**Hand-over note: visit to the provincial fisheries department**

The department looks after shrimp and fish ponds. Its staff throw feed, fertiliser and lime by hand from a punt. They want a self-driving airboat that spreads granules and sprays liquid conditioner thinned with pond water.

They buy by open tender, 150 boats a year. Bids are scored on price and on repair in district workshops with hand tools. Our works cost must stay under 2,400 euros a boat, and all tooling under 20,000 euros.

The boat must:
- carry 18 kg of granular lime (1.35 kg a litre), filled by one person at no more than 1.0 m above the ground
- spread 0.2 to 1.5 kg a minute over at least 6 m, and spray up to 8 litres a minute
- make 1 m/s against an 8 m/s wind for two hours on a charge, and turn from standstill
- work in 0.3 m of water
- pass between aerators 1.7 m apart when working, and through a 0.8 m gate when carried
- weigh 18 kg with battery but no load, for two people to carry
- take the department's own battery: 51.8 V, 20 Ah, 6 kg, 215 x 172 mm and 155 mm high, with a 38 mm grip on top
- stop all drives on command, or by itself when the radio link is lost
- stay afloat, fully loaded, with one hole in the hull
- stand a 480 N snatch on the stern mooring line, and a 0.5 g bump against the bank when full
- let a blown fuse be changed on the bank without unloading

It lives in brackish water, fertiliser dust and full sun, at up to 40 °C.

We are a small plastics and light-metal workshop. We can't laminate, and we have no money for injection tools.

The designer's answer:

**A high load on a narrow boat**

1. **Load cases.** Full, the boat weighs about 38.5 kg. At 1 m/s into the wind, drag is about 0.6 × 9² × 0.3 m² = 15 N of air and, by estimate, 12 N of water. Strength is set by full thrust (85 N a propeller), the 480 N snatch, and the bump: 19.5 kg × 0.5 g = 96 N on the hopper.

2. **One hull, two floats.** The hopper must stand above the spreader, so the load lies about 665 mm up and the whole centre of gravity about 430 mm. A hull of 1.05 x 0.41 m at the waterline has its metacentre only about 0.2 m up (1.05 × 0.41³ / 12 / 0.0385 = 0.16 m, plus 0.04), and capsizes. A single hull as stable as hull and floats together would be about 0.78 m wide at the waterline and 0.83 m at the rim, too wide for the gate. Two floats of 0.068 m², 515 mm out, add 2 × 0.068 × 0.515² / 0.0385 = 0.94 m. Each pulls off after one thumb screw, which leaves 688 mm over the couplers.

**Pushing from above without tipping over**

3. **Two 610 mm propellers, no rudder.** A single propeller of equal area is 863 mm across. With the same clearance its hub stands at 731 mm, not 605, and 90 N then pitches the boat with 59 N m, not 48. It also needs a rudder and linkage. With two, one alone turns the boat with 45 N × 0.417 m = 19 N m.

4. **A thrust ceiling.** Hull and floats give back about 75 N m in pitch, by estimate. Full thrust makes 170 N × 0.535 m = 91 N m and would push the bow under. Each motor controller therefore stores a limit of 4,000 rpm, or 45 N. That takes about 555 W / 419 rad/s = 1.3 N m, the motor's whole continuous rating (peak 2.5). The wind case takes about 0.6 N m. Drive is direct.

5. **Folding arms.** Fixed arms are too wide for the gate. These are 30 x 1.5 mm 6061 tubes, raised at 45° and folded forward. At the socket's mouth, 85 N × 389 mm / 912 mm³ = 36 MPa. Thrust tries to fold the arm, so the lock screw sits 62 mm aft of the hinge and carries 85 × 430 / 62 = 590 N. An M6 at 5 N m clamps with about 4 kN. A sprung catch holds the arm if the screw is forgotten: 85 × 430 / 54 = 677 N puts about 106 MPa on its 8 x 5 mm neck, and 6061-T6 yields at about 275.

6. **A box under the arms.** The arms bring 170 N × 0.39 m = 66 N m to a 2 mm deck. A web and a bulkhead 100 mm apart take it as a 660 N couple. Deck and shelf close them into a box.

**Getting lime out evenly**

7. **Hopper.** It holds about 15 litres; 18 kg of lime needs 13.3. Its neck is narrower than the wall below, so it can't be drawn off a one-piece forming tool; it is rotomoulded in HDPE. Three 16 x 1 mm legs carry it. In the bump each bends with about 32 N × 0.3 m / 2 = 4.8 N m, or 37 MPa at the screw hole.

8. **Chute.** At 45° it would lift the hopper about 45 mm. It falls at 36°, and a vibrator keeps the granules moving.

9. **Disc.** A slot across the stern covers half a metre, not six. A 180 mm disc at 1,800 rpm has a rim speed of 17 m/s. Wide open it needs about 0.065 kg/s × 0.09 m × 20 m/s = 0.12 N m, or 0.15 with windage and seal, from a motor rated at 0.2. An aluminium carrier leads the motor's heat to a plate that the disc fans.

10. **Gate.** A servo rated at 0.6 N m turns the shutter through 18:54 teeth, which gives 1.8 N m, or 22 N at the window. The 20 mm window passes about 3.9 kg a minute.

**Spraying pond water, not the tank**

11. **Pump and valves.** 10 litres a minute at 1 bar is 17 W of water work, or 0.035 N m at 4,500 rpm; the impeller drive is rated at 0.08. The stern lifts under way, so the strainer slides down 70 mm. A hand valve sets the dose. A normally closed solenoid valve stops the tank from draining into the pond: its 4 mm seat holds 1.3 N at 1 bar, and the coil pulls 3 N.

**Stopping, wiring and repair**

12. **Stop circuit.** The battery lies aft under a hatch. Its supply runs through a 100 A fuse, a key and a contactor. The coil's circuit has two switches in series: the radio opens one on a stop or lost link, a watchdog the other. The gate servo is fed from ahead of the contactor, which doesn't cut it. So the driver board needs a timer, which isn't in the model yet: when the coil's circuit opens, it must make the servo shut the gate, and cut its supply after 1 s, even if the autopilot is dead. Shutting takes 135° / 280° a second = 0.5 s.

13. **Cables.** Motor looms run down the port side and up inside the arms, with 4.5 loose turns for folding. Hood and spreader leads unplug.

14. **Tooling.** An injection mould for the hull alone would cost more than the 20,000 euros allowed for all tooling, so six forming tools and one rotational mould make the shells. ASA stands the sun. One float tool serves both sides, and the hull's sides flare 4° to release.

**Making**
- Hull, deck, hood, floats and lids: vacuum-formed ASA, routed
- Webs and bulkheads: laser-cut ABS
- Trays, backings and plates: 5052, laser-cut, folded where needed
- Arm joints: milled 6061; couplers, feet and motor carrier: turned
- Spreader housings, sockets and collars: printed, mostly ASA
- Bought: power units, blades, disc motor, servo, pump, valves, pipe fittings, navigation units, switchgear, fasteners

**Assembly and service**
1. Bond the power tray, stern box and hopper frame into the open hull.
2. Fit the cross tube and couplers, then bond on the deck.
3. Screw down the arm mount; fit pump, arms, motors and pipes.
4. Build the spreader, bolt it to the hood, plug in the hood's own lead and screw the hood down.
5. Fit chute and hose, plug in the spreader, then fit legs and hopper.
6. Fit battery, floats and blades.

The fuses that are changed lie under a hatch with eight screws, which slides out between the legs of a full hopper.

**Check**
- 18 kg of lime: met for volume. Feed is lighter, so less fits.
- Filling height: met, 858 mm.
- Spreading rate and 6 m swath: to be tested.
- 8 litres a minute: to be tested. Four 2 mm jets pass 7 to 8.5 at 1 bar.
- Wind, and turning from standstill: to be tested; 90 N at rest, by estimate 30 to 40 in 9 m/s of air, stands against 27.
- Two hours: missed by estimate. 27 N × 9 m/s at 50% efficiency is 486 W; with 60 W for disc and electronics, 1,036 Wh / 546 W = 1.9 h, and less with cages; at the thrust ceiling, about 40 minutes. Propellers of coarser pitch must be chosen and tested with the cages on, and their speed limit set anew, so that they pass neither 45 N nor the motor's 1.3 N m.
- 0.3 m of water: to be tested; about 0.2 m with the strainer down.
- Aerators: met without cages, 1,444 mm over the blades; with them, to be worked out. Gate: met, 688 mm, floats off and arms folded.
- 18 kg: missed. The estimate is about 20.5 kg, without cages and foam. Question to the department: may the battery be carried apart, which leaves 20.5 − 6 = 14.5 kg?
- Battery: met; it passes a 227 x 186 mm opening, and its grip ends 14.5 mm under the hatch.
- Stop and lost link: missed as drawn, since the gate servo stays live. With the timer, to be tested at range, and for the gate servo with the autopilot dead as well; what runs out when the key is pulled with the gate open has to be tested.
- One hole: missed. By estimate the loaded boat sinks if the stern compartment is holed; empty, it floats with any one holed. Closed-cell foam must fill that compartment, clear of looms, vent and drain, at some cost in weight; the loaded boat must then be floated with each compartment flooded in turn, the bow above all.
- Snatch: to be tested. The backing's bond sees about 0.3 MPa.
- Bump: to be tested, for the printed leg sockets.
- Fuse change: met; the hatch is 192 mm long, and the feet leave 196.
- Repair with hand tools: to be tried in a district workshop. Motors, pump, servo and switchgear unscrew; shells and pipework are bonded.
- Brackish water, dust and heat: to be tested.
- Cost and tooling: not costed; both must be priced against 2,400 and 20,000 euros before release. Formed shells, printed housings and stock pipe and tube serve them.

Trade-offs: the blades have no guards. Each propeller must get a cage that comes off for the gate; between the aerators 128 mm a side is free for it, but at the dosing valve's handle only √(164² + 285²) − 305 = 24 mm, and its weight and loss of thrust have to be tested. The blades reach the hopper as the arms fold, so the key must be off. The speed limit, 4,000 rpm with the present propellers, must be set before launch. The hopper has no shut-off at its spout, and must be emptied before the hood comes off. The conditioner tank, which takes the hopper's place, isn't part of this design; without it the boat can't spray conditioner, so it must be designed or bought.

**Open points**
- Not yet in the model that follows: cages, coarser propellers, stern foam, gate timer, conditioner tank.
- All five, the pricing and the department's answer on the weight hold up its release.

design.py (build123d, millimetres) builds the pieces and their assembly, and ends with product, the parts list, where each made piece names the folder of its shop programs. Its other words: bodies: what moves as one, the first standing still; joins: how the copies of a body hold; joints: a tree, each at 0 in the pose drawn; stops: copies that meet at the end of a range; couples: gears, screws, belts and cables; springs: their two ends; cables: drawn only; order: each copy with the way it comes from, and how far; show: about six seconds of the product at work; bends: pressed aside as the other moves; carries: the load of its use; yearly: how many are made in a year; spec: the ratings, loads, sizes and flows of such a product; drives: what moves each axis; tools: tool points with their payload; balances: it walks, flies, swims or balances. Part 1 of 5:

FILE: design.py
"""Autonomous spreader airboat: hull and two floats, two air propellers on folding arms, hopper, disc spreader and spray pump.

z is up from the keel strakes, y = 0 at the stern rim, the bow points to -y and port is +x.
"""

from math import acos, atan, cos, degrees, hypot, pi, radians, sin, sqrt, tan

from build123d import *


SIDES = {"port": 1, "starboard": -1}
ON_BASE = (Align.CENTER, Align.CENTER, Align.MIN)
CLEAR = {3: 3.4, 4: 4.5, 5: 5.5, 6: 6.6}  # clearance holes
PITCH = {3: 0.5, 4: 0.7, 5: 0.8, 6: 1, 16: 1.5, 22: 1.5}
PILOT_D, LUG_PILOT = 2.3, 3.3  # for 2.9 and 4.2 tapping screws
LEAD_IN = 0.5
CLINCH = {4: (5.4, 7.9), 5: (6.4, 8.7)}  # shank, body
RIVET_NUT_D, RIVET_NUT_HEAD, STANDOFF_D, STANDOFF_H = 6, 2, 4.2, 8
GLAND_D, GLAND_HOLE, GLAND_H, VENT_D = 16, 16.5, 23, 12
ARM_GROMMET, LEAD_GROMMET = (22, 9.5), (12, 4)  # hole, cable
COAX_D, COAX_OFFSET = 2, 7  # the aerial's lead, beside each arm's loom
SCREW_HEADS = {  # across, high, key
    "ISO4762": {3: (5.5, 3, 2.5), 4: (7, 4, 3), 5: (8.5, 5, 4), 6: (10, 6, 5)},
    "ISO7380": {3: (5.7, 1.65, 2), 4: (7.6, 2.2, 2.5), 5: (9.5, 2.75, 3), 6: (10.5, 3.3, 4)},
    "ISO4026": {3: (0, 0, 1.5), 4: (0, 0, 2)},
    "TAPPING": {2.9: (5.5, 2.4, 1.5), 4.2: (8, 3.4, 2.5)},
}
THIN, PLATE, BEND_R = 1.5, 2, 2  # aluminium sheet
EDGE_BREAK = 0.3  # on cut edges that a hand meets

# Lines in plan: half beam and its y, half width and y of the stern, half width and y of the bow
RIM_LINES = (238, -700, 218, 0, 134, -1167)
CROWN_LINES = (222, -720, 160, -14, 124, -1153)
FLOAT_LINES = (112, 20, 84, 260, 56, -260)
WALL, FLOAT_WALL, ROOT_R, FLANGE_INSET = 2, 1.5, 2, 6
RIM_Z, LEDGE_Z, DECK_Z, KEEL_Z = 165, 188, 215, 6
FLOAT_RIM_Z, FLOAT_TOP_Z, FLOAT_KEEL_Z = 152, 165, 24
FLANGE_Z, FLOOR_Z, UNDER_DECK_Z = LEDGE_Z - WALL, KEEL_Z + WALL, DECK_Z - WALL
HULL = dict(lines=RIM_LINES, step=18, top=FLANGE_Z, keel=KEEL_Z, flare=4, transom=8, rake=10, forefoot=205, bilge=10, strakes=(-60, 60), strake_top=135, corner=30)
FLOAT = dict(lines=FLOAT_LINES, step=12, top=FLOAT_TOP_Z - FLOAT_WALL, keel=FLOAT_KEEL_Z, flare=7, transom=10, rake=33, forefoot=50, bilge=7, strakes=(0,), strake_top=140, corner=20)
STRAKE_H, STRAKE_FLANK, STRAKE_R, STRAKE_START = 7, 33, 6, 90  # their run under water
RIM = dict(lines=RIM_LINES, low=RIM_Z, high=LEDGE_Z, lean=4, corner=HULL["corner"], edge=4)
CROWN = dict(lines=CROWN_LINES, low=180, high=DECK_Z, lean=8, corner=30, edge=8)
FLOAT_LID = dict(lines=FLOAT_LINES, low=FLOAT_RIM_Z, high=FLOAT_TOP_Z, lean=4, corner=FLOAT["corner"], edge=4)
PROBE_AT, DRAIN_AT = (-600, 30), (-35, 30)  # y and z in the port side, where trim hardly changes the draught; x and z in the transom

# Hood and hatch seat on the rivet nuts' heads, which leaves their soft foam gaskets squeezed by a third
GASKET_T, GASKET_FREE, GASKET_W = RIVET_NUT_HEAD, 3, 6
HOOD_Z, HOOD_SKIRT_Z, HOOD_SCREW_Z = DECK_Z + GASKET_T + WALL, 196, 202
HOOD_AFT_Y, HOOD_SKIRT_Y, HOOD_TONGUE = -716, -775, 162
HOOD_SCREW_X, HOOD_SCREW_Y = (-95, 0, 95), (-803, -823, -1101)
TONGUE_SCREWS = [(95, -725), (152, -745)]
RAMP_ANGLE, RAMP_FOOT_Y, RAMP_PLAN = 14, -705, [(127, -745), (198, -825), (162, -1010)]
RAMP_CORNER, RAMP_EDGE, RAMP_LEAN = 14, 5, 4
FORE_HATCH = [(125, -754), (182, -826), (147, -1006), (99, -1116)]
HOOD_GASKET = [(127, -731), (205, -821), (168, -1012), (114, -1138)]
DECK_BEAM, DECK_BEAM_Y = (320, 18), HOOD_GASKET[0][1] - GASKET_W / 2
HATCH_R = 12

# Inside the hull
WEB_T, BOND_GAP = 3, 0.5
BULKHEAD_Y = {"aft": -182, "mid": -410, "fore": -676}
CABLE_WAY_D, WAY_Z, HUB_WAY, MID_WAY, FORE_WAY = 26, 180, 8, 45, 80  # the bulkheads are watertight up to these holes
LOOM_WAYS = {"port": 174, "starboard": 138}
CABLE_WAYS = {"aft": (*LOOM_WAYS.values(),), "mid": (MID_WAY, *LOOM_WAYS.values()), "fore": (HUB_WAY, MID_WAY, FORE_WAY)}
STERN_WEB_Y, STERN_WEB_Z, STERN_WAY_D, STERN_WAY_AT = -82, 116, 16, (80, 165)
STERN_SHELF_LAP, STERN_SHELF_HOLE, STERN_SHELF_HOLES, BAY_SPACER_W, BAY_SPACER_X = 5, 50, (45, 135), 10, 160
BATTERY, BATTERY_Y, BATTERY_CHEEK, BATTERY_TRAY, BATTERY_TRAY_WINDOW = (215, 172, 155), -296, (25, 80, 50), (40, 175, 40), (24, 120, 6)
PACK_GRIP, PACK_PLUG, PACK_PLUG_Y = (120, 20, 38, 8), (44, 18, 20), -50  # the grip: long, wide, high, thick
BATTERY_PAD, BATTERY_PAD_X = (25, 60, 56), 88  # squeezed by 3.5 between hatch and pack
BATTERY_WAY, HATCH = (227, 186), (266, 224, 2.5)
HATCH_SCREWS = [(x, y) for x in (-125, 125) for y in (-78, 0, 78)] + [(x, y) for x in (-46, 46) for y in (-104, 104)]
SERVICE_AT, SERVICE_WAY, SERVICE_HATCH = (42, -544), (116, 154), (154, 192, WALL)
SERVICE_SCREWS = [(x, y) for x in (-71, 71) for y in (-42, 42)] + [(x, y) for x in (-40, 40) for y in (-90, 90)]
TRAY_Y, TRAY, TRAY_FOOT, BEARER, BEARER_AT = -870, (230, 184, 18), 16, (14, 180, WEB_T), (124, -853)
TRAY_Z = FLOOR_Z + BEARER[2] + TRAY[2]
CONTACTOR_AT, CONVERTER_AT, LOGIC_AT, UNIT_PITCH, UNIT_WINDOW = (-82, -46), (-18, -46), (-82, 46), 76, (40, 60)
AUTOPILOT, AUTOPILOT_AT, RADIO, RADIO_AT = (54, 39, 18), (-22, 22), (36, 40, 12), (-22, 70)  # out of the sun, on metal
BILGE_SWITCH, BILGE_SWITCH_AT = (24, 36, 16), (0, -745)
PANEL_H, PANEL_FLANGE, PANEL_TAB, PANEL_WINDOWS = 104, 12, (52, 98), [((-101, 63), (36, 56)), ((101, 52), (36, 78))]
FUSE_AT, HUB_AT = (-66, 56), (16, 56)  # on the hub panel: forward of its middle, under the deck
FUSE, CONTACTOR, CONVERTER, LOGIC = ((26, 62, 22), 40), ((46, 54, 56), 26), ((74, 62, 34), 36), ((40, 46, 20), 24)  # body, pitch of terminals
HUB_BOARD, HUB_HOLES, DRIVER_AT, DRIVER_BOARD, DRIVER_HOLES = (124, 84), (114, 74), (66, 0), (84, 144), (74, 98)
BOARD_T, BOARD_HOLE, STUD_H, HUB_WINDOW, DRIVER_WINDOW = 1.6, 3.2, 10, (104, 72), (60, 156)
HUB_STUDS = {"live": (-50, -22), "plus": (-50, 0), "minus": (-50, 22)}
HUB_FUSES, FUSE_PEG_D = {"starboard": (-16, 15), "port": (26, 15), "logic": (-32, -22), "converter": (-32, -34)}, 2.4
HUB_SOCKETS = {"starboard": (-20, 32), "port": (22, 32), "sense": (42, -34), "logic": (-12, -22), "converter": (-12, -34)}
DRIVER_SOCKETS = {"supply": (-35, -4), "logic": (-36, -26), "coil": (-35, 14), "pump": (-17, 47), "disc": (11, 47), "spreader": (36, 22), "probe": (36, -32), "autopilot": (0, -48), "currents": (0, 67), "radio": (-35, 59), "valve": (35, 59)}

# Outriggers
FLOAT_X, CROSS_Y, CROSS_Z, CROSS_D, CROSS_WALL, CROSS_HALF = 515, -760, 128, 25, 1, 300
TUBE_HOLE, FLOAT_WEB_X, FLOAT_WEB_L, FLOAT_TUBE_L = 25.5, 62, 120, 284
FLOAT_WINDOW, FLOAT_WINDOW_Z = (80, 60, 16), 72
COUPLER_X, COUPLER_L, COUPLER_D, COUPLER_BORE = 272, 72, 32, 25.2
COUPLER_RING, COUPLER_RING_D, LOCK_SEAT, LOCK_SEAT_D, LOCK_HOLE = (33, 53), 40, 15.5, 13, 6.2
LOCK_X = COUPLER_X + sum(COUPLER_RING) / 2
COLLAR_D, COLLAR_NOSE_D, COLLAR_L, FLOAT_COLLAR_L, COLLAR_BORE = 42, 30, 22, 10, 25.4

# Arms
ARM_Y, ARM_ANGLE, FOLD_X, FOLD_Z, ARM_L, ARM_D, TUBE_WALL = -128, 45, 108, 296, 437, 30, 1.5
ROOT, ROOT_HEAD_T, ROOT_FILLET, ROOT_BORE = (38, 36, 70), 14, 6.5, 20
ROOT_BOLTS, ROOT_WINDOW, ROOT_WINDOW_Z = [(x, z) for x in (-14, 14) for z in (-36, -60)], (20.5, 41, 6.5), -46
HINGE_Y, KNUCKLE_R, PIN_D, FORK_W, FOLD_RANGE = -29, 7, 6, 18, 90
PIN_HOLE, TONGUE_PLAY, TONGUE_L, CABLE_MOUTH = 6.1, 0.2, 12, 1
LOCK_Y, EAR_END_Y, CLOCK_D, CLOCK_HOLE, ARM_LOCK_L, FLOAT_LOCK_L = 33, 40, 3, 3.2, 25, 35
# The catch drops over its pin as the arm comes up, and bears the full thrust alone; the lock screw, at 5 N m, takes out its play
CATCH_T, CATCH_PLAY, CATCH_RANGE, CATCH_PIVOT, CATCH_HOLE, CATCH_BOLT_L = 5, 0.2, 24, (24, -7), 5.2, 30
CATCH_PIN, CATCH_PIN_D, CATCH_PIN_L, CATCH_PIN_SEAT = (25, 7), 5, 24, 4.98
CATCH_TAIL = [(22, 2), (18, -1), (18, -7), (18.7, -9.6), (21.2, -14.5), (27, -14.5), (27, -21.5), (25, -21.5), (25, -24), (31, -22.5)]  # heel, spring seat and toe
CATCH_LEVER, CATCH_HOOK = [(37, 8), (30, 76), (24, 76), (29, 28)], [(21.5, 12), (21.5, 9.8), (28, 9.8), (28, 3)]
CATCH_SPRING_D, CATCH_WIRE, CATCH_SPRING_Y, CATCH_SPRING_Z = 4.8, 0.6, (10, 27), -18
SOCKET_D, SOCKET_BASE_D, SOCKET_L, SOCKET_FLOOR, SOCKET_BORE, SOCKET_FILLET, SOCKET_SCREW_Z = 36, 38, 48, 6, 30.2, 4.5, 32
MOUNT_OUTLINE = [(146, 0), (146, 9), (82, 73), (42, 73), (28, 37)]  # x, height over the deck
MOUNT_FLANGE, MOUNT_SCREW_X, MOUNT_SCREW_Y = 22, (-125, -40, 40, 125), 14
COVER, COVER_RIB, COVER_Z, COVER_SCREW = (86, 51), 8, 21, (20, 28)
GROMMET_X, HULL_VENT_X, BACKING_L, BACKING_FLANGE, BACKING_WINDOW = 40, 12, 270, 16, (236, 48, 8)
MOUNT_DECK_HOLE, FOOT_DECK_HOLE = 9, 12  # wide, for the scatter between the deck and what is bonded into the hull
SIDE_SCREW_Z, SIDE_SCREW_PITCH, CLEAT, CLEAT_SCREW, CLEAT_SPLAY = 137, 18, (19, 34), 11, 2.5  # the cleat's leg and height, its screws from the web
SLACK_R, SLACK_PITCH, SLACK_TURNS, SLACK_Z = 8.5, 82, 4.5, 20  # the loom's coil inside the arm
FOLD_BUSH = (18, ROOT_BORE - 0.1, 6)  # one each side of the fold, and one in the root's foot, keep the loom off the metal's edges

# Power units: 150 rpm/V, 133.5 x 70 x 66.2, for a 30 tube
POD_D, POD_Z, POD_TAIL, POD_NOSE, POD_SEAT, CLAMP_D, CLAMP_BORE = 70, (-22, 17), 91.5, 42, 42, 38, 30.1
CLAMP_SCREW_X, CLAMP_SCREW_Z, CLAMP_LUG = (-83, -63), -21, 12
BELL_Z, STATOR_D, STATOR_Z, MOTOR_BEARING_Z = (18, 44), 62, (21, 38), (10, 32)
PROP_D, PROP_PITCH, BLADE_PIVOT, BLADE_ROOT_R, BLADE_ROOT_T = 610, 203, 24, 11, 10
HUB_T, HUB_W, HUB_PILLAR, HUB_CAP_T, HUB_SCREWS = 6, 30, 25, 4.5, (14, 18)
BLADE_ROWS = [(32, 27, 8), (48, 42, 7), (70, 50, 6), (110, 48, 5), (160, 41, 4), (215, 33, 3), (260, 25, 2.5), (PROP_D / 2 - BLADE_PIVOT, 14, 2)]  # from the pivot, chord, thickness
BLADE_SWING, BLADE_POST_D, BLADE_POST_SEAT = 91.8, 10, 1.5
BLADE_SPRING, BLADE_SPRING_FREE, BLADE_SPRING_GAP = (10.2, 18.8, 0.35), 0.7, 0.5  # a ball-bearing disc spring, which presses with 40 N
POD_PORT_X, POD_PORT_D = -36, 7  # the unit's way out for accessory leads
PROP_POSE = {"port": 19, "starboard": 21}  # blade against arm

HOPPER_Y, HOPPER_Z, HOPPER_WALL, HOPPER_FILLET = -580, 537, 2.5, 7
HOPPER_PROFILE = [(23, -85), (23, -68), (115, 0), (133, 278), (142, 284), (142, 292), (135.5, 297), (135.5, 309), (141, 321)]  # it ends in a rib, a neck and a flared mouth
LID_PROFILE, LID_WALL, LID_FILLET = [(143.5, 304), (142.6, 321), (133.4, 321), (132, 308), (127.8, 308), (127.2, 297)], 1.5, 2.2  # underside
LID_SEAL, LID_SEAL_Z = (255.2, 270.2, 8), 300  # inside, outside and height when free; it enters the mouth 3 clear, and the neck squeezes it by 28 %
TAB_ANGLE, TAB_W, TAB_T, TAB_R = 64, 22, 3, 156
LANYARD_ANGLE, LANYARD_Z, LANYARD_D, LANYARD_HOLE = -12, 309, 1.5, 2
LEG_R, LEG_ANGLES, LEG_D, LEG_WALL, LEG_DEPTH = 148, (90, 210, 330), 16, 1, 58
LUG_W, LUG_H, LUG_SCREW_Z = 28, 74, (12, 62)
LUG_LEDGE, LUG_POCKET, LUG_STRIP = (107, -9), (20, 36, 19), (20, 66, 3)  # the ledge's radius and underside
FOOT_D, FOOT_T, FOOT_SPIGOT_D, FOOT_L, FOOT_SCREW_Z, FOOT_THREAD = 26, 3, 13.7, 36, 27, 14
LEG_PLATE_W, LEG_FLANGE, STRINGER_H, LEG_WEB_OFFSET = 30, 24, 26, 22  # a bulkhead and a stringer pass that far from each foot
STRINGER_NOTCH, STRINGER_LAP, FOOT_STUD = 2.4, 3, (6, 16)
LEG_L = HOPPER_Z + LEG_DEPTH - DECK_Z - FOOT_T

# Spreader: z along the disc's axis from the ramp, +y aft
SPREADER_Y, CASE_R, CASE_OFFSET, CASE_BOLT_R = -846, 118, 22, 111
CASE_BOLT_ANGLES, BRIM_SCREW_ANGLES = (-6, 34, 146, 186), (230, 310)
SPACER_H, SKIRT_H, SKIRT_WALL, GATE_RING_T, GATE_RING_W, GATE_RING_EYE, BRIM_T = 10, 46, 2, 4, 7, 13, 3
FLOOR_HOLE, DRAIN_W, FLOOR_DRAIN, GATE_DRAIN = 172, 6, (97, 133), (110, 127)  # drains from y to y
SKIRT_RIB_D, SKIRT_RIB_R, SKIRT_RIB_ANGLES, PEG_D = 8, 113, (65, 115), 4
SKIRT_Z = SPACER_H + THIN
GATE_Z = SKIRT_Z + SKIRT_H + THIN
BRIM_Z = GATE_Z + GATE_RING_T
TOWER_Z = BRIM_Z + BRIM_T
DUCT_AT, DUCT, DUCT_Z, DUCT_BORE = (131, 16), (24, 26), (38, 90), 19
TOWER_D, TOWER_TOP_D, TOWER_TOP, TOWER_BORE, TOWER_WALL = 70, 63, 208, 58, 3
CAP_D, CAP_T, CAP_SPIGOT, CAP_RING, CAP_GROOVE, PRINT_PLAY = 65, 4, 8, (54, 2.5), (-4.5, -1.75), 0.4
INLET_FOOT, FEED_D, INLET_ANGLE, INLET_L, INLET_D, INLET_SOCKET = (62, 62), 42, 50, 142, 50, 20
INLET_COLLAR_D, INLET_COLLAR_L = 57, 26
# The throat's aft edge lies on the line of the chute's floor, which so keeps its 36 degrees down to the gate
# Wide open, the gate's window passes 0.065 kg/s at most: 0.12 N m to throw at 1800 rpm, and 0.15 with windage and seal
THROAT_R, THROAT_D, FUNNEL_H, WINDOW_D, DUMP_D = 83, 22, 20, 20, 18
WIPER_D, WIPER_T = 32, 4.5  # felt, squeezed by a ninth
# The guide falls at 44 degrees and has twice the window's area; the vanes lean forward, and throw a fan of 90 degrees about the bow
GUIDE_WAY, GUIDE_LIP, GUIDE_WALL, GUIDE_SCREWS, GUIDE_BOSS = (26, 34), (76, 27), 2, [(12, 108), (-12, 108)], (7, 10)
BRACE, BRACE_W, BRACE_T = [(123, 173), (84, 198), (24, 200)], 30, 5
BRACE_HOLE_D, BRACE_HOLES = 10, (0.21, 0.37, 0.53, 0.69)  # as shares of its length
BRACE_KNEE = [(24, 201), (46, 204), (44, 187), (24, 177)]
SERVO_BOX, SERVO_BOX_AT, SERVO_BOX_TOP, SERVO_ROOM, SERVO_GLAND_Z = (76, 44), (16, -49), 121, (66, 26), 106
SERVO_LID_SCREWS, SERVO_LID_EAR, SERVO_LID_STOP, SERVO_LID_SPIGOT = [(22, -75), (22, -34)], 9, 6, 4
GLAND_NUT, GLAND_WALL, MOTOR_WAY_D, MOTOR_WAY_Z = (22, 5), 3, 8, 111
SPINE, BUTTRESS, BUTTRESS_Y, INLET_JOINT_Y = (46, 36), (30, 82), 48, 36  # wide, high
SPINE_POCKET, SPINE_POCKET_Y = (40, 14), 46  # saves weight
GEAR_MODULE, GATE_TEETH, PINION_TEETH, BACKLASH, GATE_T = 1.5, 54, 18, 0.3, 3
GATE_R, GATE_BLADE, GATE_HUB_R, GATE_RANGE, GATE_PLAY, GATE_WALL = 100, 12, 27, 45, 0.3, 8
GATE_RELIEF_D, GATE_RELIEF_R = 34, 48  # saves weight
SERVO_Y = -GEAR_MODULE * (GATE_TEETH + PINION_TEETH) / 2
SERVO, SERVO_MID, SERVO_HOLES, SERVO_EAR_T, SERVO_SPLINE_D, SERVO_SPLINE_Z = (40.4, 20), 10.1, (49.5, 10), 2.5, 5.9, 15.4  # standard servo
SPLINE_TEETH, SPLINE_DEPTH, SPLINE_PLAY = 25, 0.3, 0.04
PINION_Z = GATE_Z + (GATE_RING_T - GATE_T) / 2
SERVO_Z = PINION_Z + SERVO_SPLINE_Z
SEAL, SEAL_BORE = (8, 18, 7), 18.02  # rotary shaft seal, seat H8
CARRIER_D, CARRIER_L, CARRIER_RING, CARRIER_GROOVE = 42, 12, (39, 2), (39.2, 8, 10.7)  # the groove's root, from, to
MOTOR_PILOT, MOTOR_HOLES, MOTOR_Z = 13, 25, GATE_Z + CARRIER_L
MOTOR_L, MOTOR_BOSS, MOTOR_THREAD, PHASE_Y = 55, 3, 6, -12
CUTOUT, CUTOUT_Y = (20, 8, 4), 13.5  # the cut-out lies on the motor's end, in the controller's red lead
CONTROLLER, CONTROLLER_SEAT, CONTROLLER_RIB = (24, 10, 40), (26, 146), (8, 6)  # on a flat in the tower at that y, and on a rib that high
SPINDLE_Z, SPINDLE_STEPS = 28, [(8, 12), (14, 29), (SEAL[0], 38)]  # diameter, up to
SPINDLE_FLAT, SPINDLE_BORE, SPINDLE_SCREW_Z, SPINDLE_THREAD = (3.2, 12), (5, 17.5), 24.5, 10
DISC_D, DISC_T, DISC_Z, DISC_HUB_D = 180, 2, 15, 22
VANE_T, VANE_H, VANE_OFFSETS = 2.5, 7, (35, 39, 42) * 2  # beside the axis; the three offsets widen the fan
CHUTE_D, HOSE_BEND_R, HOSE_WALL, HOSE_LAP, HOSE_CLAMP = 46, 30, 2.5, 13, (9, 0.6)
VIBRATOR_D, VIBRATOR_L, SADDLE_D, SADDLE_L, SADDLE_AT = 16, 62, 28, 30, (-14, 39, 19)  # across, under and along the chute

# Navigation box: a 158 x 90 x 65 enclosure
BOX_Y, BOX, BOX_LID_H, BOX_WALL, BOX_SCREWS = -1062, (158, 90, 50), 15, 2.5, (144, 76)
SHELF, SHELF_POSTS, SHELF_POST_H, BOX_WAY_AT, BOX_WAY_D = (124, 76), (112, 64), 30, (8, 24), GLAND_HOLE
SHELF_Z, SHELF_T = BOX_WALL + SHELF_POST_H, 1
BOX_SOCKET, BOX_PLUG = (21, 2, 10, 12), (20, 36)  # the socket's flange, its thickness, nose and depth; the plug's width and height
HOOD_LOOP_R = 70  # the slack of the plug's leads
RTK, RTK_AT, ANTENNA, ANTENNA_AT, CAMERA_AT = (32, 44, 10), (30, -16), (42, 42, 12), (-39, 0), (0, -22)

# Deck fittings
HANDLE_Y, HANDLE_PITCH, HANDLE_INSET, HANDLE_H, HANDLE_SOLE = -291, 179, 11.3, 48, (9, 20, 1)
HANDLE_BAR = (10, 6, 260)  # under the flange, from bulkhead to bulkhead
RIM_FITTING_Z, LASHING_D, EYE_X, EYE, EYE_PITCH = 175, 6, 50, (100, 14, 20), 84
EYE_BACKING = (200, 11.5, 17)  # long, and its legs under the flange and behind the lip
SEALING_WASHER, TRANSOM_WASHER, BEDDING = (5, 11, 1.5), (16, 22, 1.5), 1.2  # free, and as squeezed
SWITCH_AT, SWITCH_NECK, SWITCH_HOLE = (-190, -743), 22, 22.5
FAIRING_D, FAIRING_L, FAIRING_AT, FAIRING_EDGE, FAIRING_LAP = 28, 54, (-218, 204), 7, 6
DECK_SOCKET_AT, DECK_PLUG_ANGLE, DECK_PLUG, DECK_SOCKET = (35, -657), 75, (26, 39, 50), (28, 3, 12, 18)  # the plug's width, height and tail; the socket's flange, its thickness, nose and depth
CHARGE_SOCKET_AT, PUMP_GROMMET_AT, VALVE_GROMMET_AT = (156, -360), (55, -66), (152, ARM_Y)

# Spray system: 20 mm PVC pressure pipe and solvent fittings
# It sprays pond water; the valve doses it with liquid from the tank and hose that are sold to take the hopper's place
PUMP_AT, PUMP_SCREWS = (234, -70, 250), [(98, -72), (98, -60)]
PUMP_FOOT, PUMP_FOOT_AT = (60, 28), (118, -66)
PIPE_D, PIPE_WALL, FITTING_D, FITTING_REACH, FITTING_SOCKET, CEMENT = 20, 1.5, 26, 27, 16, 0.1
TAPER_L, TAPER_ANGLE, TAPER_TIP_R, TAPER_BLEND_R = 2, 15, 0.2, 2  # the lead-in of ISO 3601-2, on each pipe end that passes an O-ring
TEE_Z, ELBOW_Z, VALVE_Y = 232, 292, -42
# Under way the stern lifts until the water stands at the keel, so the strainer slides down to 40 below that; it is drawn up, for standing ashore
STRAINER_Z, STRAINER_L, STRAINER_SOCKET, DROP_TUBE_D, DROP_TUBE_WALL, DROP_TRAVEL = 32, 21, 12, 12, 1, 70
INTAKE_FLOOR, DROP_RING, DROP_GROOVE, DROP_STOP_L = 8, (11.5, 2), (15.2, -6, -3.5), 20  # the groove's root, from, to
INTAKE_Z = STRAINER_Z + STRAINER_SOCKET + INTAKE_FLOOR
HOSE_TAIL, INLET_RING_Y = (12, 8, 43), -39  # outside, bore and reach of the valve's tail
# The hand valve sets the dose; a solenoid valve ahead of it is open only while the pump draws its wet current
SOLENOID_AT, SOLENOID_D, SOLENOID_L, SOLENOID_NECK, SOLENOID_GRIP, SOLENOID_TAIL = (PUMP_AT[0], -118, ELBOW_Z), 26, 56, 18, 14, 34
SEAT_D, SEAT_Z, SEAT_ROOM, PLUNGER_D, PLUNGER_L, PLUNGER_LIFT = 4, -12, (16, 10), 10, 28, 2
FITTING_STOP = FITTING_REACH - FITTING_SOCKET
NIPPLE_L = ELBOW_Z - TEE_Z - 2 * FITTING_STOP
BAR_Y, BAR_Z, BAR_D, BAR_X, BAR_RING, BAR_RING_X = -36, 241, 16, (-146, 214), 1.5, 206
NOZZLE_X, NOZZLE, NOZZLE_FEED_D, JET_D, JET_Z, JET_FAN = 132, (28, 20, 23), 5, 2, 9, 25
STAY_SCREWS, STAY_R, STAY_LUG = [(208, -46), (176, -11)], (7, 15), (12, 36)


# ---------------------------------------------------------------- shared shapes


def slope(angle):
    return tan(radians(angle))


def polar(radius, angle, centre=(0, 0)):
    return centre[0] + radius * cos(radians(angle)), centre[1] + radius * sin(radians(angle))


def corners(size, centre=(0, 0)):
    return [(centre[0] + i * size[0] / 2, centre[1] + j * size[1] / 2) for i in (-1, 1) for j in (-1, 1)]


def both_sides(points):
    return [*points, *[(-x, y) for x, y in reversed(points)]]


def rod(d, low, high, at=((0, 0),), plane=Plane.XY, mode=Mode.ADD):
    """Round bosses on the piece being built, along the plane's normal."""
    with Locations(*[plane.location * Pos(x, y, low) for x, y in at]):
        Cylinder(d / 2, high - low, align=ON_BASE, mode=mode)


def bore(d, low, high, at=((0, 0),), plane=Plane.XY):
    rod(d, low, high, at, plane, Mode.SUBTRACT)


def pad(size, low, high, at=(0, 0), radius=0, mode=Mode.ADD):
    """A rectangular boss or pocket on the piece being built."""
    with BuildSketch(Plane.XY.offset(low)) as shape:
        with Locations(at):
            RectangleRounded(*size[:2], radius) if radius else Rectangle(*size[:2])
    extrude(shape.sketch, amount=high - low, mode=mode)


def outline(points, radius=0, plane=Plane.XY):
    """A polygon sketch, its corners rounded."""
    turning = sum(a[0] * b[1] - a[1] * b[0] for a, b in zip(points, [*points[1:], points[0]]))
    with BuildSketch(plane) as shape:
        Polygon(*(points if turning > 0 else points[::-1]), align=None)
        if radius:
            fillet(shape.vertices(), radius)
    return shape.sketch


def hexagon(flats, low, high, mode=Mode.ADD):
    extrude(outline([polar(flats / sqrt(3), 60 * k) for k in range(6)], plane=Plane.XY.offset(low)), amount=high - low, mode=mode)


def rims(part, d, z):
    """The round edges of that diameter at that height."""
    return part.edges().filter_by(GeomType.CIRCLE).filter_by(lambda e: abs(2 * e.radius - d) < 0.005 and abs(e.arc_center.Z - z) < 0.005)


def tube(d, wall, length):
    with BuildPart() as piece:
        rod(d, 0, length)
        bore(d - 2 * wall, 0, length)
    return piece.part


def block(size, radius=0):
    with BuildPart() as piece:
        pad(size, 0, size[2], radius=radius)
    return piece.part


def bent_strip(points, thickness, plane):
    """The section of bent sheet along a centre line."""
    with BuildSketch(plane) as section:
        with BuildLine():
            FilletPolyline(*points, radius=BEND_R + thickness / 2)
        trace(line_width=thickness)
    return section.sketch


# ---------------------------------------------------------------- shells


def half_beam(lines, y, inset=0):
    """Each side is two arcs that meet at the greatest beam."""
    half, y_beam, stern_half, y_stern, bow_half, y_bow = lines
    run, drop = (y_stern - y_beam, half - stern_half) if y > y_beam else (y_beam - y_bow, half - bow_half)
    radius = (run**2 + drop**2) / (2 * drop)
    return half - radius + sqrt((radius - inset) ** 2 - (y - y_beam) ** 2)


def plan(lines, inset, corner, z, past=0):
    y_beam, aft, fore = lines[1], lines[3] - inset + past, lines[5] + inset - past
    with BuildSketch(Plane.XY.offset(z)) as waterline:
        with BuildLine():
            for end in (aft, fore):
                Line(*[(side * half_beam(lines, end, inset), end) for side in (1, -1)])
                for side in (1, -1):
                    ThreePointArc(*[(side * half_beam(lines, y, inset), y) for y in (end, (end + y_beam) / 2, y_beam)])
        make_face()
        if corner:
            fillet(waterline.vertices().filter_by(lambda v: abs(v.Y - y_beam) > 1), corner)
    return waterline.sketch


def tier(inset, lines, low, high, lean, corner, edge, skirt=0):
    """One drafted step of a deck, with a round top edge; skirt carries it on downward."""
    steps = [(inset + (z - low) * slope(lean), z) for z in (low - skirt, high - inset)]
    with BuildPart() as body:
        loft([plan(lines, step, corner - step, z) for step, z in steps], ruled=True)
        fillet(body.faces().sort_by(Axis.Z)[-1].edges(), edge - inset)
    return body.part


def root_edges(body, z):
    """Where a raised shape stands on the level face at z."""
    level = body.faces().filter_by(Plane.XY).filter_by(lambda f: abs(f.center().Z - z) < 0.01)
    return level[0].inner_wires()[0].edges()


def side_x(tub, y, z, inset=0):
    return half_beam(tub["lines"], y, tub["step"] + inset + (tub["top"] - z) * slope(tub["flare"]))


def transom_y(tub, z, inset=0):
    return tub["lines"][3] - tub["step"] - inset / cos(radians(tub["transom"])) - (tub["top"] - z) * slope(tub["transom"])


def stem_y(tub, z, inset=0):
    return tub["lines"][5] + tub["step"] + inset / cos(radians(tub["rake"])) + (tub["top"] - z) * slope(tub["rake"])


def keel_profile(tub, inset, top):
    keel = tub["keel"] + inset
    with BuildSketch(Plane.YZ) as side:
        Polygon(*[(end(tub, z, inset), z) for end, z in ((transom_y, 2 * top), (stem_y, 2 * top), (stem_y, keel), (transom_y, keel))], align=None)
        fillet(side.vertices().group_by(Axis.Y)[0].sort_by(Axis.X)[0], tub["forefoot"] - inset)
        split(bisect_by=Plane.ZX.offset(top), keep=Keep.BOTTOM)
    return side.sketch


def strake_section(inset):
    """A round-nosed vee; y points out of the hull."""
    peak, buried = STRAKE_H - inset / cos(radians(STRAKE_FLANK)), 2 * WALL
    half = (peak + buried) / slope(STRAKE_FLANK)
    with BuildSketch() as section:
        Polygon((half, -buried), (0, peak), (-half, -buried), align=None)
        fillet(section.vertices().sort_by(Axis.Y)[-1], STRAKE_R - inset)
    return section.sketch


def strake(tub, inset):
    """Runs along the bottom and up the bow."""
    bow = keel_profile(tub, 0, tub["strake_top"]).edges().filter_by(lambda e: e.center().Y < stem_y(tub, 0) + tub["forefoot"])
    start = Vector(0, tub["lines"][3] - STRAKE_START, tub["keel"])
    path = Wire([Edge.make_line(start, bow.vertices().sort_by(Axis.Y)[-1].center()), *bow])
    ends = []
    for u in (0, 1):
        way = path % u
        ends.append(Plane(path @ u, x_dir=(1, 0, 0), z_dir=way if way.Y > 0 else -way))
    section = strake_section(inset)
    half = split(section, Plane.YZ, mode=Mode.PRIVATE)
    with BuildPart() as body:
        sweep(ends[0] * section, path=path)
        for end in ends:
            outward = 1 if end.origin.Z > tub["keel"] + 1 else -1
            revolve(end * half.face(), axis=Axis(end.origin, end.y_dir * outward), revolution_arc=180)
    return body.part


def tub_body(tub, inset, table):
    """A hull's solid shape, hanging from a level table of that size; inset gives the face inside the skin."""
    lines, top = tub["lines"], tub["top"]
    flange = top - (WALL if tub is HULL else FLOAT_WALL) + inset
    with BuildPart() as body:
        loft([plan(lines, tub["step"] + inset + (top - z) * slope(tub["flare"]), 0, z, 50) for z in (tub["keel"] - 5, top + 20)], ruled=True)
        extrude(keel_profile(tub, inset, top + 15), amount=lines[0], both=True, mode=Mode.INTERSECT)
        sheer = body.faces().sort_by(Axis.Z)[-1].edges()
        heel = body.edges().filter_by(Axis.X).group_by(Axis.Z)[0].sort_by(Axis.Y)[-1]
        fillet([heel, *[e for e in body.edges() if e not in sheer and abs(e.center().X) > 1 and abs(e.center().Y - lines[1]) > 1]], tub["bilge"] - inset)
        pad(table, flange, top + 20, (0, (lines[3] + lines[5]) / 2))
        fillet(root_edges(body, flange), ROOT_R + inset)
        runner = strake(tub, inset)
        with Locations(*[(x, 0, 0) for x in tub["strakes"]]):
            add(runner)
    return body.part


def tub_shell(tub, wall):
    lines = tub["lines"]
    table = (2 * lines[0] + 20, lines[3] - lines[5] + 20)
    with BuildPart() as shell:
        add(tub_body(tub, 0, table))
        extrude(plan(lines, FLANGE_INSET, tub["corner"] - FLANGE_INSET, -10), amount=tub["top"] + 15, dir=(0, 0, 1), mode=Mode.INTERSECT)
        add(tub_body(tub, wall, table), mode=Mode.SUBTRACT)
    return shell.part


def on_transom(x, z):
    return Plane((x, transom_y(HULL, z), z), x_dir=(1, 0, 0), z_dir=(0, 1, -slope(HULL["transom"])))


def side_normal(tub, y, z):
    """Outward from the port side."""
    return Vector(1, side_x(tub, y - 0.5, z) - side_x(tub, y + 0.5, z), -slope(tub["flare"])).normalized()


def on_side(side, y, z, inset=0):
    """On the hull's side, facing out; x points forward."""
    normal = side_normal(HULL, y, z)
    normal = Vector(side * normal.X, normal.Y, normal.Z)
    return Plane((side * side_x(HULL, y, z, inset), y, z), x_dir=Vector(0, -1, 0) + normal * normal.Y, z_dir=normal)


def on_shoulder(step, side, y, z):
    """On the side of one of the deck's steps, facing out."""
    lines, lean = step["lines"], slope(step["lean"])
    yaw = half_beam(lines, y - 0.5) - half_beam(lines, y + 0.5)
    return Plane((side * half_beam(lines, y, (z - step["low"]) * lean), y, z), z_dir=(side, yaw, lean))


def hood_screw_planes():
    lean = slope(CROWN["lean"])
    bow = [Plane((x, CROWN_LINES[5] + (HOOD_SCREW_Z - CROWN["low"]) * lean, HOOD_SCREW_Z), z_dir=(0, -1, lean)) for x in HOOD_SCREW_X]
    return bow + [on_shoulder(CROWN, side, y, HOOD_SCREW_Z) for y in HOOD_SCREW_Y for side in SIDES.values()]


SPREADER = Pos(0, SPREADER_Y, HOOD_Z + (RAMP_FOOT_Y - SPREADER_Y) * slope(RAMP_ANGLE)) * Rot(-RAMP_ANGLE, 0, 0)
CASE_BOLTS = [polar(CASE_BOLT_R, angle, (0, CASE_OFFSET)) for angle in CASE_BOLT_ANGLES]
BRIM_SCREWS = [polar(CASE_BOLT_R, angle, (0, CASE_OFFSET)) for angle in BRIM_SCREW_ANGLES]
LEG_SPOTS = [polar(LEG_R, angle, (0, HOPPER_Y)) for angle in LEG_ANGLES]
MOUNT_SCREWS = [(x, ARM_Y + end * (ROOT[1] / 2 + MOUNT_SCREW_Y)) for end in (1, -1) for x in MOUNT_SCREW_X]
ARM_GROMMETS, DECK_SOCKETS = both_sides([(GROMMET_X, ARM_Y)]), [DECK_SOCKET_AT, CHARGE_SOCKET_AT]
LEAD_GROMMETS, SERVICE_FIXINGS = [PUMP_GROMMET_AT, VALVE_GROMMET_AT], [(SERVICE_AT[0] + x, SERVICE_AT[1] + y) for x, y in SERVICE_SCREWS]
DECK_HOLES = [
    (RIVET_NUT_D, [(x, BATTERY_Y + y) for x, y in HATCH_SCREWS] + SERVICE_FIXINGS + both_sides(TONGUE_SCREWS)),
    (CLEAR[5], PUMP_SCREWS),
    (MOUNT_DECK_HOLE, MOUNT_SCREWS),
    (FOOT_DECK_HOLE, LEG_SPOTS),
    (ARM_GROMMET[0], ARM_GROMMETS),
    (LEAD_GROMMET[0], LEAD_GROMMETS),
    (VENT_D, [(HULL_VENT_X, ARM_Y)]),
    (SWITCH_HOLE, [SWITCH_AT, *DECK_SOCKETS]),
]
HANDLE_YAW = degrees(atan(half_beam(RIM_LINES, HANDLE_Y + 0.5) - half_beam(RIM_LINES, HANDLE_Y - 0.5)))
HANDLE_AT = (-half_beam(RIM_LINES, HANDLE_Y, HANDLE_INSET), HANDLE_Y)
HANDLE_SCREWS = [polar(end * HANDLE_PITCH / 2, 90 + HANDLE_YAW, HANDLE_AT) for end in (1, -1)]
LEDGE_HOLES = [(CLEAR[5], HANDLE_SCREWS), (CLEAR[4], STAY_SCREWS)]
STERN_EYE = Plane((EYE_X, (RIM_Z - RIM_FITTING_Z) * slope(RIM["lean"]), RIM_FITTING_Z), x_dir=(1, 0, 0), z_dir=(0, 1, slope(RIM["lean"])))
EYE_SCREWS = both_sides([(EYE_PITCH / 2, 0)])
RIM_HOLES = [(LASHING_D, on_shoulder(RIM, SIDES["starboard"], HANDLE_Y, RIM_FITTING_Z)), *[(CLEAR[4], Plane(STERN_EYE.location * Pos(spot))) for spot in EYE_SCREWS]]
CLEAT_SPOTS = [(side, y - WALL / 2 - CLEAT_SCREW, SIDE_SCREW_Z) for y in (STERN_WEB_Y, BULKHEAD_Y["aft"]) for side in SIDES.values()]
CLEATS = [on_side(*spot, WALL).location for spot in CLEAT_SPOTS]
CLEAT_SCREWS = [(0, SIDE_SCREW_PITCH / 2), (0, -SIDE_SCREW_PITCH / 2)]
SIDE_SCREWS = [cleat * Pos(*spot, WALL) for cleat in CLEATS for spot in CLEAT_SCREWS]
WET_HOLES = [on_side(SIDES["port"], *PROBE_AT).location, on_transom(*DRAIN_AT).location]
HULL_HOLES = [(GLAND_HOLE, Plane(place)) for place in WET_HOLES] + [(CLEAR[4], Plane(place)) for place in SIDE_SCREWS]


def make_hull():
    with BuildPart() as hull:
        add(tub_shell(HULL, WALL))
        bore(TUBE_HOLE, -CROSS_HALF, CROSS_HALF, [(CROSS_Y, CROSS_Z)], Plane.YZ)
        for d, places in LEDGE_HOLES:
            bore(d, FLANGE_Z - WALL, FLANGE_Z, places)
        for d, plane in HULL_HOLES:
            bore(d, -2 * WALL, WALL, plane=plane)
    return hull.part


def float_tub(side):
    """One mould serves both floats; the tube's hole is drilled in the inboard wall."""
    with BuildPart() as tub:
        add(tub_shell(FLOAT, FLOAT_WALL))
        bore(TUBE_HOLE, *sorted((0, -side * FLOAT_LINES[0])), [(0, CROSS_Z)], Plane.YZ)
    return tub.part


def make_port_float():
    return float_tub(SIDES["port"])


def make_starboard_float():
    return float_tub(SIDES["starboard"])


def make_float_lid():
    with BuildPart() as lid:
        add(tier(0, **FLOAT_LID))
        add(tier(FLOAT_WALL, **FLOAT_LID, skirt=1), mode=Mode.SUBTRACT)
    return lid.part


def deck_body(inset, skirt=0):
    with BuildPart() as body:
        add(tier(inset, **RIM, skirt=skirt))
        add(tier(inset, **CROWN))
        fillet(root_edges(body, LEDGE_Z - inset), ROOT_R + inset)
    return body.part


def deck_openings():
    with BuildSketch(Plane.XY.offset(DECK_Z)) as openings:
        with Locations((0, BATTERY_Y)):
            RectangleRounded(*BATTERY_WAY, HATCH_R)
        with Locations(SERVICE_AT):
            RectangleRounded(*SERVICE_WAY, HATCH_R)
        add(outline(both_sides(FORE_HATCH), HATCH_R))
    return openings.sketch


def make_deck():
    with BuildPart() as deck:
        add(deck_body(0))
        add(deck_body(WALL, 1), mode=Mode.SUBTRACT)
        extrude(deck_openings(), amount=2 * WALL, both=True, mode=Mode.SUBTRACT)
        for d, places in DECK_HOLES:
            bore(d, UNDER_DECK_Z, DECK_Z, places)
        for d, places in LEDGE_HOLES:
            bore(d, FLANGE_Z, LEDGE_Z, places)
        for plane in hood_screw_planes():
            bore(RIVET_NUT_D, -2 * WALL, WALL, plane=plane)
        for d, plane in RIM_HOLES:
            bore(d, -2 * WALL, WALL, plane=plane)
    return deck.part


def hood_body(inset):
    """A tray that caps the foredeck, and the ramp that aims the spreader."""
    with BuildPart() as ramp:
        for rise in (-4 * WALL, 100):
            with BuildSketch(Plane.XY.offset(HOOD_Z + rise)):
                add(outline(both_sides(RAMP_PLAN), RAMP_CORNER))
                offset(amount=-inset - rise * slope(RAMP_LEAN))
        loft(ruled=True)
        split(bisect_by=Plane(SPREADER).offset(-inset), keep=Keep.BOTTOM)
        fillet(ramp.faces().filter_by(Plane(SPREADER))[0].edges(), RAMP_EDGE - inset)
    with BuildPart() as body:
        add(tier(inset - WALL - GASKET_T, **CROWN))
        add(ramp.part)
        fillet(root_edges(body, HOOD_Z - inset), ROOT_R + inset)
    return body.part


HOOD_TRIM = [(HOOD_TONGUE, HOOD_AFT_Y), (HOOD_TONGUE, HOOD_SKIRT_Y), (RIM_LINES[0] + 10, HOOD_SKIRT_Y), (RIM_LINES[0] + 10, RIM_LINES[5] - 10)]


def make_hood():
    with BuildPart() as hood:
        add(hood_body(0))
        extrude(outline(both_sides(HOOD_TRIM), HATCH_R, Plane.XY.offset(HOOD_SKIRT_Z)), amount=150, mode=Mode.INTERSECT)
        add(hood_body(WALL), mode=Mode.SUBTRACT)
        bore(RIVET_NUT_D, -2 * WALL, WALL, CASE_BOLTS, Plane(SPREADER))
        bore(CLEAR[4], HOOD_Z - WALL, HOOD_Z, both_sides(TONGUE_SCREWS))
        bore(CLEAR[3], HOOD_Z - WALL, HOOD_Z, corners(SHELF_POSTS, (0, BOX_Y)))
        bore(BOX_WAY_D, HOOD_Z - WALL, HOOD_Z, [(BOX_WAY_AT[0], BOX_Y + BOX_WAY_AT[1])])
        for plane in hood_screw_planes():
            bore(CLEAR[4], 0, 3 * WALL, plane=plane)
    return hood.part


def make_hood_gasket():
    with BuildPart() as gasket:
        with BuildSketch():
            edge = add(outline(both_sides(HOOD_GASKET), HATCH_R))
            offset(edge, amount=-GASKET_W, mode=Mode.SUBTRACT)
        extrude(amount=GASKET_FREE)
    return gasket.part


def hatch_cover(size, screws):
    with BuildPart() as hatch:
        pad(size, 0, size[2], radius=HATCH_R)
        bore(CLEAR[4], 0, size[2], screws)
    return hatch.part


def make_battery_hatch():
    return hatch_cover(HATCH, HATCH_SCREWS)


def make_service_hatch():
    """Over the fuses, the probe's lead and the deck socket's nut; it slides out between the legs of a full hopper."""
    return hatch_cover(SERVICE_HATCH, SERVICE_SCREWS)


def gasket_round(opening):
    with BuildPart() as gasket:
        pad([side + 2 * GASKET_W for side in opening], 0, GASKET_FREE, radius=HATCH_R + GASKET_W)
        pad(opening, 0, GASKET_FREE, radius=HATCH_R, mode=Mode.SUBTRACT)
    return gasket.part


def make_hatch_gasket():
    return gasket_round(BATTERY_WAY)


def make_service_gasket():
    return gasket_round(SERVICE_WAY)


# ---------------------------------------------------------------- inside the hull


def hull_section(y, low):
    """The room inside hull and deck, from that height up."""
    gap, bilge = WALL + BOND_GAP, HULL["bilge"]
    shoulder = min(half_beam(CROWN_LINES, y, gap + 1.5 * CROWN["edge"]), side_x(HULL, y, FLANGE_Z, gap + 1.5 * bilge))
    edge = [(side_x(HULL, y, low, gap), low), (side_x(HULL, y, FLANGE_Z, gap), FLANGE_Z - BOND_GAP), (shoulder, FLANGE_Z - BOND_GAP), (shoulder, UNDER_DECK_Z)]
    with BuildSketch() as section:
        add(outline(both_sides(edge)))
        fillet(section.vertices().filter_by(lambda v: v.Y > low + 1), 2 * WALL)
        fillet(section.vertices().group_by(Axis.Y)[0], bilge - WALL)
    return section.sketch


STRINGER_X, STRINGER_Y = LEG_SPOTS[2][0] - LEG_WEB_OFFSET, (BULKHEAD_Y["mid"] + BULKHEAD_Y["fore"]) / 2
MID_BAY_L = BULKHEAD_Y["mid"] - BULKHEAD_Y["fore"] - WALL

def bulkhead(name):
    """Two tongues stop the hollow strakes, so that its bond runs unbroken from rim to rim."""
    tongue = strake_section(WALL + BOND_GAP)
    with BuildPart() as web:
        extrude(hull_section(BULKHEAD_Y[name], FLOOR_Z), amount=WALL)
        with BuildSketch():
            with Locations(*[(x, KEEL_Z) for x in HULL["strakes"]]):
                add(tongue, rotation=180)
        extrude(amount=WALL)
        bore(CABLE_WAY_D, 0, WALL, [(x, WAY_Z) for x in CABLE_WAYS[name]])
        if name != "aft":
            for notch in both_sides([(STRINGER_X, UNDER_DECK_Z)]):
                pad((STRINGER_NOTCH, 2 * STRINGER_H), 0, WALL, notch, mode=Mode.SUBTRACT)
    return web.part


def make_aft_bulkhead():
    return bulkhead("aft")


def make_mid_bulkhead():
    return bulkhead("mid")


def make_fore_bulkhead():
    return bulkhead("fore")


def make_stern_web():
    """With stern shelf, aft bulkhead and deck it makes a box from side to side, which takes the propellers' overturning moment in torsion."""
    with BuildPart() as web:
        extrude(hull_section(STERN_WEB_Y, STERN_WEB_Z), amount=WALL)
        bore(STERN_WAY_D, 0, WALL, [STERN_WAY_AT])
    return web.part


def make_stern_shelf():
    """The box's floor; it holds the web's lower edge and the bulkhead's middle straight."""
    ends = (BULKHEAD_Y["aft"] + WALL / 2, STERN_WEB_Y + STERN_SHELF_LAP)
    with BuildPart() as shelf:
        extrude(outline(both_sides([(side_x(HULL, y, STERN_WEB_Z - THIN, WALL + CEMENT), y) for y in ends]), WEB_T), amount=THIN)
        bore(STERN_SHELF_HOLE, 0, THIN, both_sides([(x, (BULKHEAD_Y["aft"] + STERN_WEB_Y) / 2) for x in STERN_SHELF_HOLES]))
    return shelf.part


def make_bay_spacer():
    """Lies on the floor beside the battery, and sets the mid bulkhead off from the aft one."""
    return block((BAY_SPACER_W, BULKHEAD_Y["aft"] - BULKHEAD_Y["mid"] - WALL, WALL), 1)


CLEAT_HEEL = (CEMENT + THIN / 2 - CLEAT_SCREW, -THIN / 2)


def make_side_cleat():
    """Bonded flat to a web, and bonded and screwed to the hull's side, which is z = 0."""
    leg, height = CLEAT
    with BuildPart() as cleat:
        extrude(bent_strip([(leg - CLEAT_SCREW, -THIN / 2), CLEAT_HEEL, polar(leg, -90 - CLEAT_SPLAY, CLEAT_HEEL)], THIN, Plane.XZ), amount=height / 2, both=True)
        bore(CLINCH[4][0], -THIN, 0, CLEAT_SCREWS)
    return cleat.part


def make_leg_stringer():
    """Stands on edge under the deck, through notches in two bulkheads, and takes a forward leg's fore-and-aft moment."""
    return block((MID_BAY_L + 2 * (WALL + STRINGER_LAP), STRINGER_H, WALL), WALL)


def make_deck_beam():
    """Stands on edge under the deck, and backs the hood's gasket where it crosses."""
    return block((*DECK_BEAM, WALL), WEB_T)


def make_tray_bearer():
    """Lifts the power tray over the rise of the forefoot."""
    return block(BEARER, WEB_T)


def make_float_web():
    with BuildPart() as web:
        extrude(outline(both_sides([(FLOAT_WEB_L / 2, FLOAT_KEEL_Z + FLOAT_WALL), (FLOAT_WEB_L / 2, FLOAT["top"])]), WEB_T), amount=WALL)
        bore(COLLAR_BORE, 0, WALL, [(0, CROSS_Z)])
        pad(FLOAT_WINDOW, 0, WALL, (0, FLOAT_WINDOW_Z), FLOAT_WINDOW[2], Mode.SUBTRACT)
    return web.part


def make_battery_cheek():
    return block(BATTERY_CHEEK)


def make_battery_pad():
    """Under the hatch; it holds the pack down, so that nothing has to be fastened in the bay."""
    return block(BATTERY_PAD)


def make_battery_tray():
    width, inside, height = BATTERY_TRAY
    wall = (inside + THIN) / 2 + BOND_GAP
    with BuildPart() as tray:
        extrude(bent_strip(both_sides([(wall, height), (wall, THIN / 2)]), THIN, Plane.YZ), amount=width / 2, both=True)
        pad(BATTERY_TRAY_WINDOW, 0, THIN, radius=BATTERY_TRAY_WINDOW[2], mode=Mode.SUBTRACT)
    return tray.part


def unit_screws(*units):
    return [(x, y + end * UNIT_PITCH / 2) for x, y in units for end in (1, -1)]


HUB_POSTS, DRIVER_POSTS = corners(HUB_HOLES, HUB_AT), corners(DRIVER_HOLES, DRIVER_AT)
FUSE_SCREWS, UNIT_SCREWS = unit_screws(FUSE_AT), unit_screws(CONTACTOR_AT, CONVERTER_AT, LOGIC_AT)
TRAY_WINDOWS = [(DRIVER_AT, DRIVER_WINDOW), *[(at, UNIT_WINDOW) for at in (CONTACTOR_AT, CONVERTER_AT, LOGIC_AT)]]
PANEL_L, PANEL_OPENINGS = MID_BAY_L - 2 * CEMENT, [(HUB_AT, HUB_WINDOW), *PANEL_WINDOWS]


def make_hub_panel():
    """The aft leg's stringer, made deep to hold every fuse under the service hatch and over the waterline; x is forward, y down, its face z = 0."""
    end, foot, (top, low) = (PANEL_L - THIN) / 2, PANEL_H - THIN / 2, PANEL_TAB
    with BuildPart() as panel:
        extrude(bent_strip([(0, -THIN / 2), (foot, -THIN / 2), (foot, -PANEL_FLANGE)], THIN, Plane.YZ), amount=PANEL_L / 2 - BEND_R - THIN, both=True)
        extrude(bent_strip(both_sides([(end, -PANEL_FLANGE), (end, -THIN / 2)]), THIN, Plane.XZ.offset(-top)), amount=low - top, dir=(0, 1, 0))
        for at, size in PANEL_OPENINGS:
            pad(size, -THIN, 0, at, HATCH_R, Mode.SUBTRACT)
        bore(STANDOFF_D, -THIN, 0, HUB_POSTS)
        bore(CLINCH[4][0], -THIN, 0, FUSE_SCREWS)
    return panel.part


def make_power_tray():
    """A hat section that keeps the switchgear out of the bilge; its top is z = 0."""
    width, length, height = TRAY
    web, foot = (width - THIN) / 2, THIN / 2 - height
    with BuildPart() as tray:
        extrude(bent_strip(both_sides([(web + TRAY_FOOT, foot), (web, foot), (web, -THIN / 2)]), THIN, Plane.XZ), amount=length / 2, both=True)
        for at, size in TRAY_WINDOWS:
            pad(size, -THIN, 0, at, HATCH_R, Mode.SUBTRACT)
        bore(STANDOFF_D, -THIN, 0, DRIVER_POSTS)
        bore(CLINCH[4][0], -THIN, 0, UNIT_SCREWS)
    return tray.part


def circuit_board(size, holes, pegs=()):
    with BuildPart() as board:
        pad(size, 0, BOARD_T)
        bore(BOARD_HOLE, 0, BOARD_T, corners(holes))
        if pegs:
            bore(FUSE_PEG_D, 0, BOARD_T, pegs)
    return board.part


def make_hub_board():
    return circuit_board(HUB_BOARD, HUB_HOLES, HUB_FUSES.values())


def make_driver_board():
    return circuit_board(DRIVER_BOARD, DRIVER_HOLES)


BACKING_FOLDS = (BULKHEAD_Y["aft"] + WALL / 2 + CEMENT + PLATE / 2, STERN_WEB_Y - WALL / 2 - CEMENT - PLATE / 2)


def make_mount_backing():
    """A channel under the arm mount, its top at z = 0; its flanges are bonded flat to stern web and aft bulkhead."""
    fore, aft = BACKING_FOLDS
    with BuildPart() as channel:
        extrude(bent_strip([(fore, -BACKING_FLANGE), (fore, -PLATE / 2), (aft, -PLATE / 2), (aft, -BACKING_FLANGE)], PLATE, Plane.YZ), amount=BACKING_L / 2, both=True)
        pad(BACKING_WINDOW, -PLATE, 0, (0, ARM_Y), BACKING_WINDOW[2], Mode.SUBTRACT)
        bore(CLINCH[5][0], -PLATE, 0, MOUNT_SCREWS)
    return channel.part


def make_pump_backing():
    with BuildPart() as plate:
        pad(PUMP_FOOT, 0, PLATE, PUMP_FOOT_AT, 4)
        bore(CLINCH[5][0], 0, PLATE, PUMP_SCREWS)
    return plate.part


LEG_FOLD = LEG_WEB_OFFSET - WALL / 2 - CEMENT - PLATE / 2
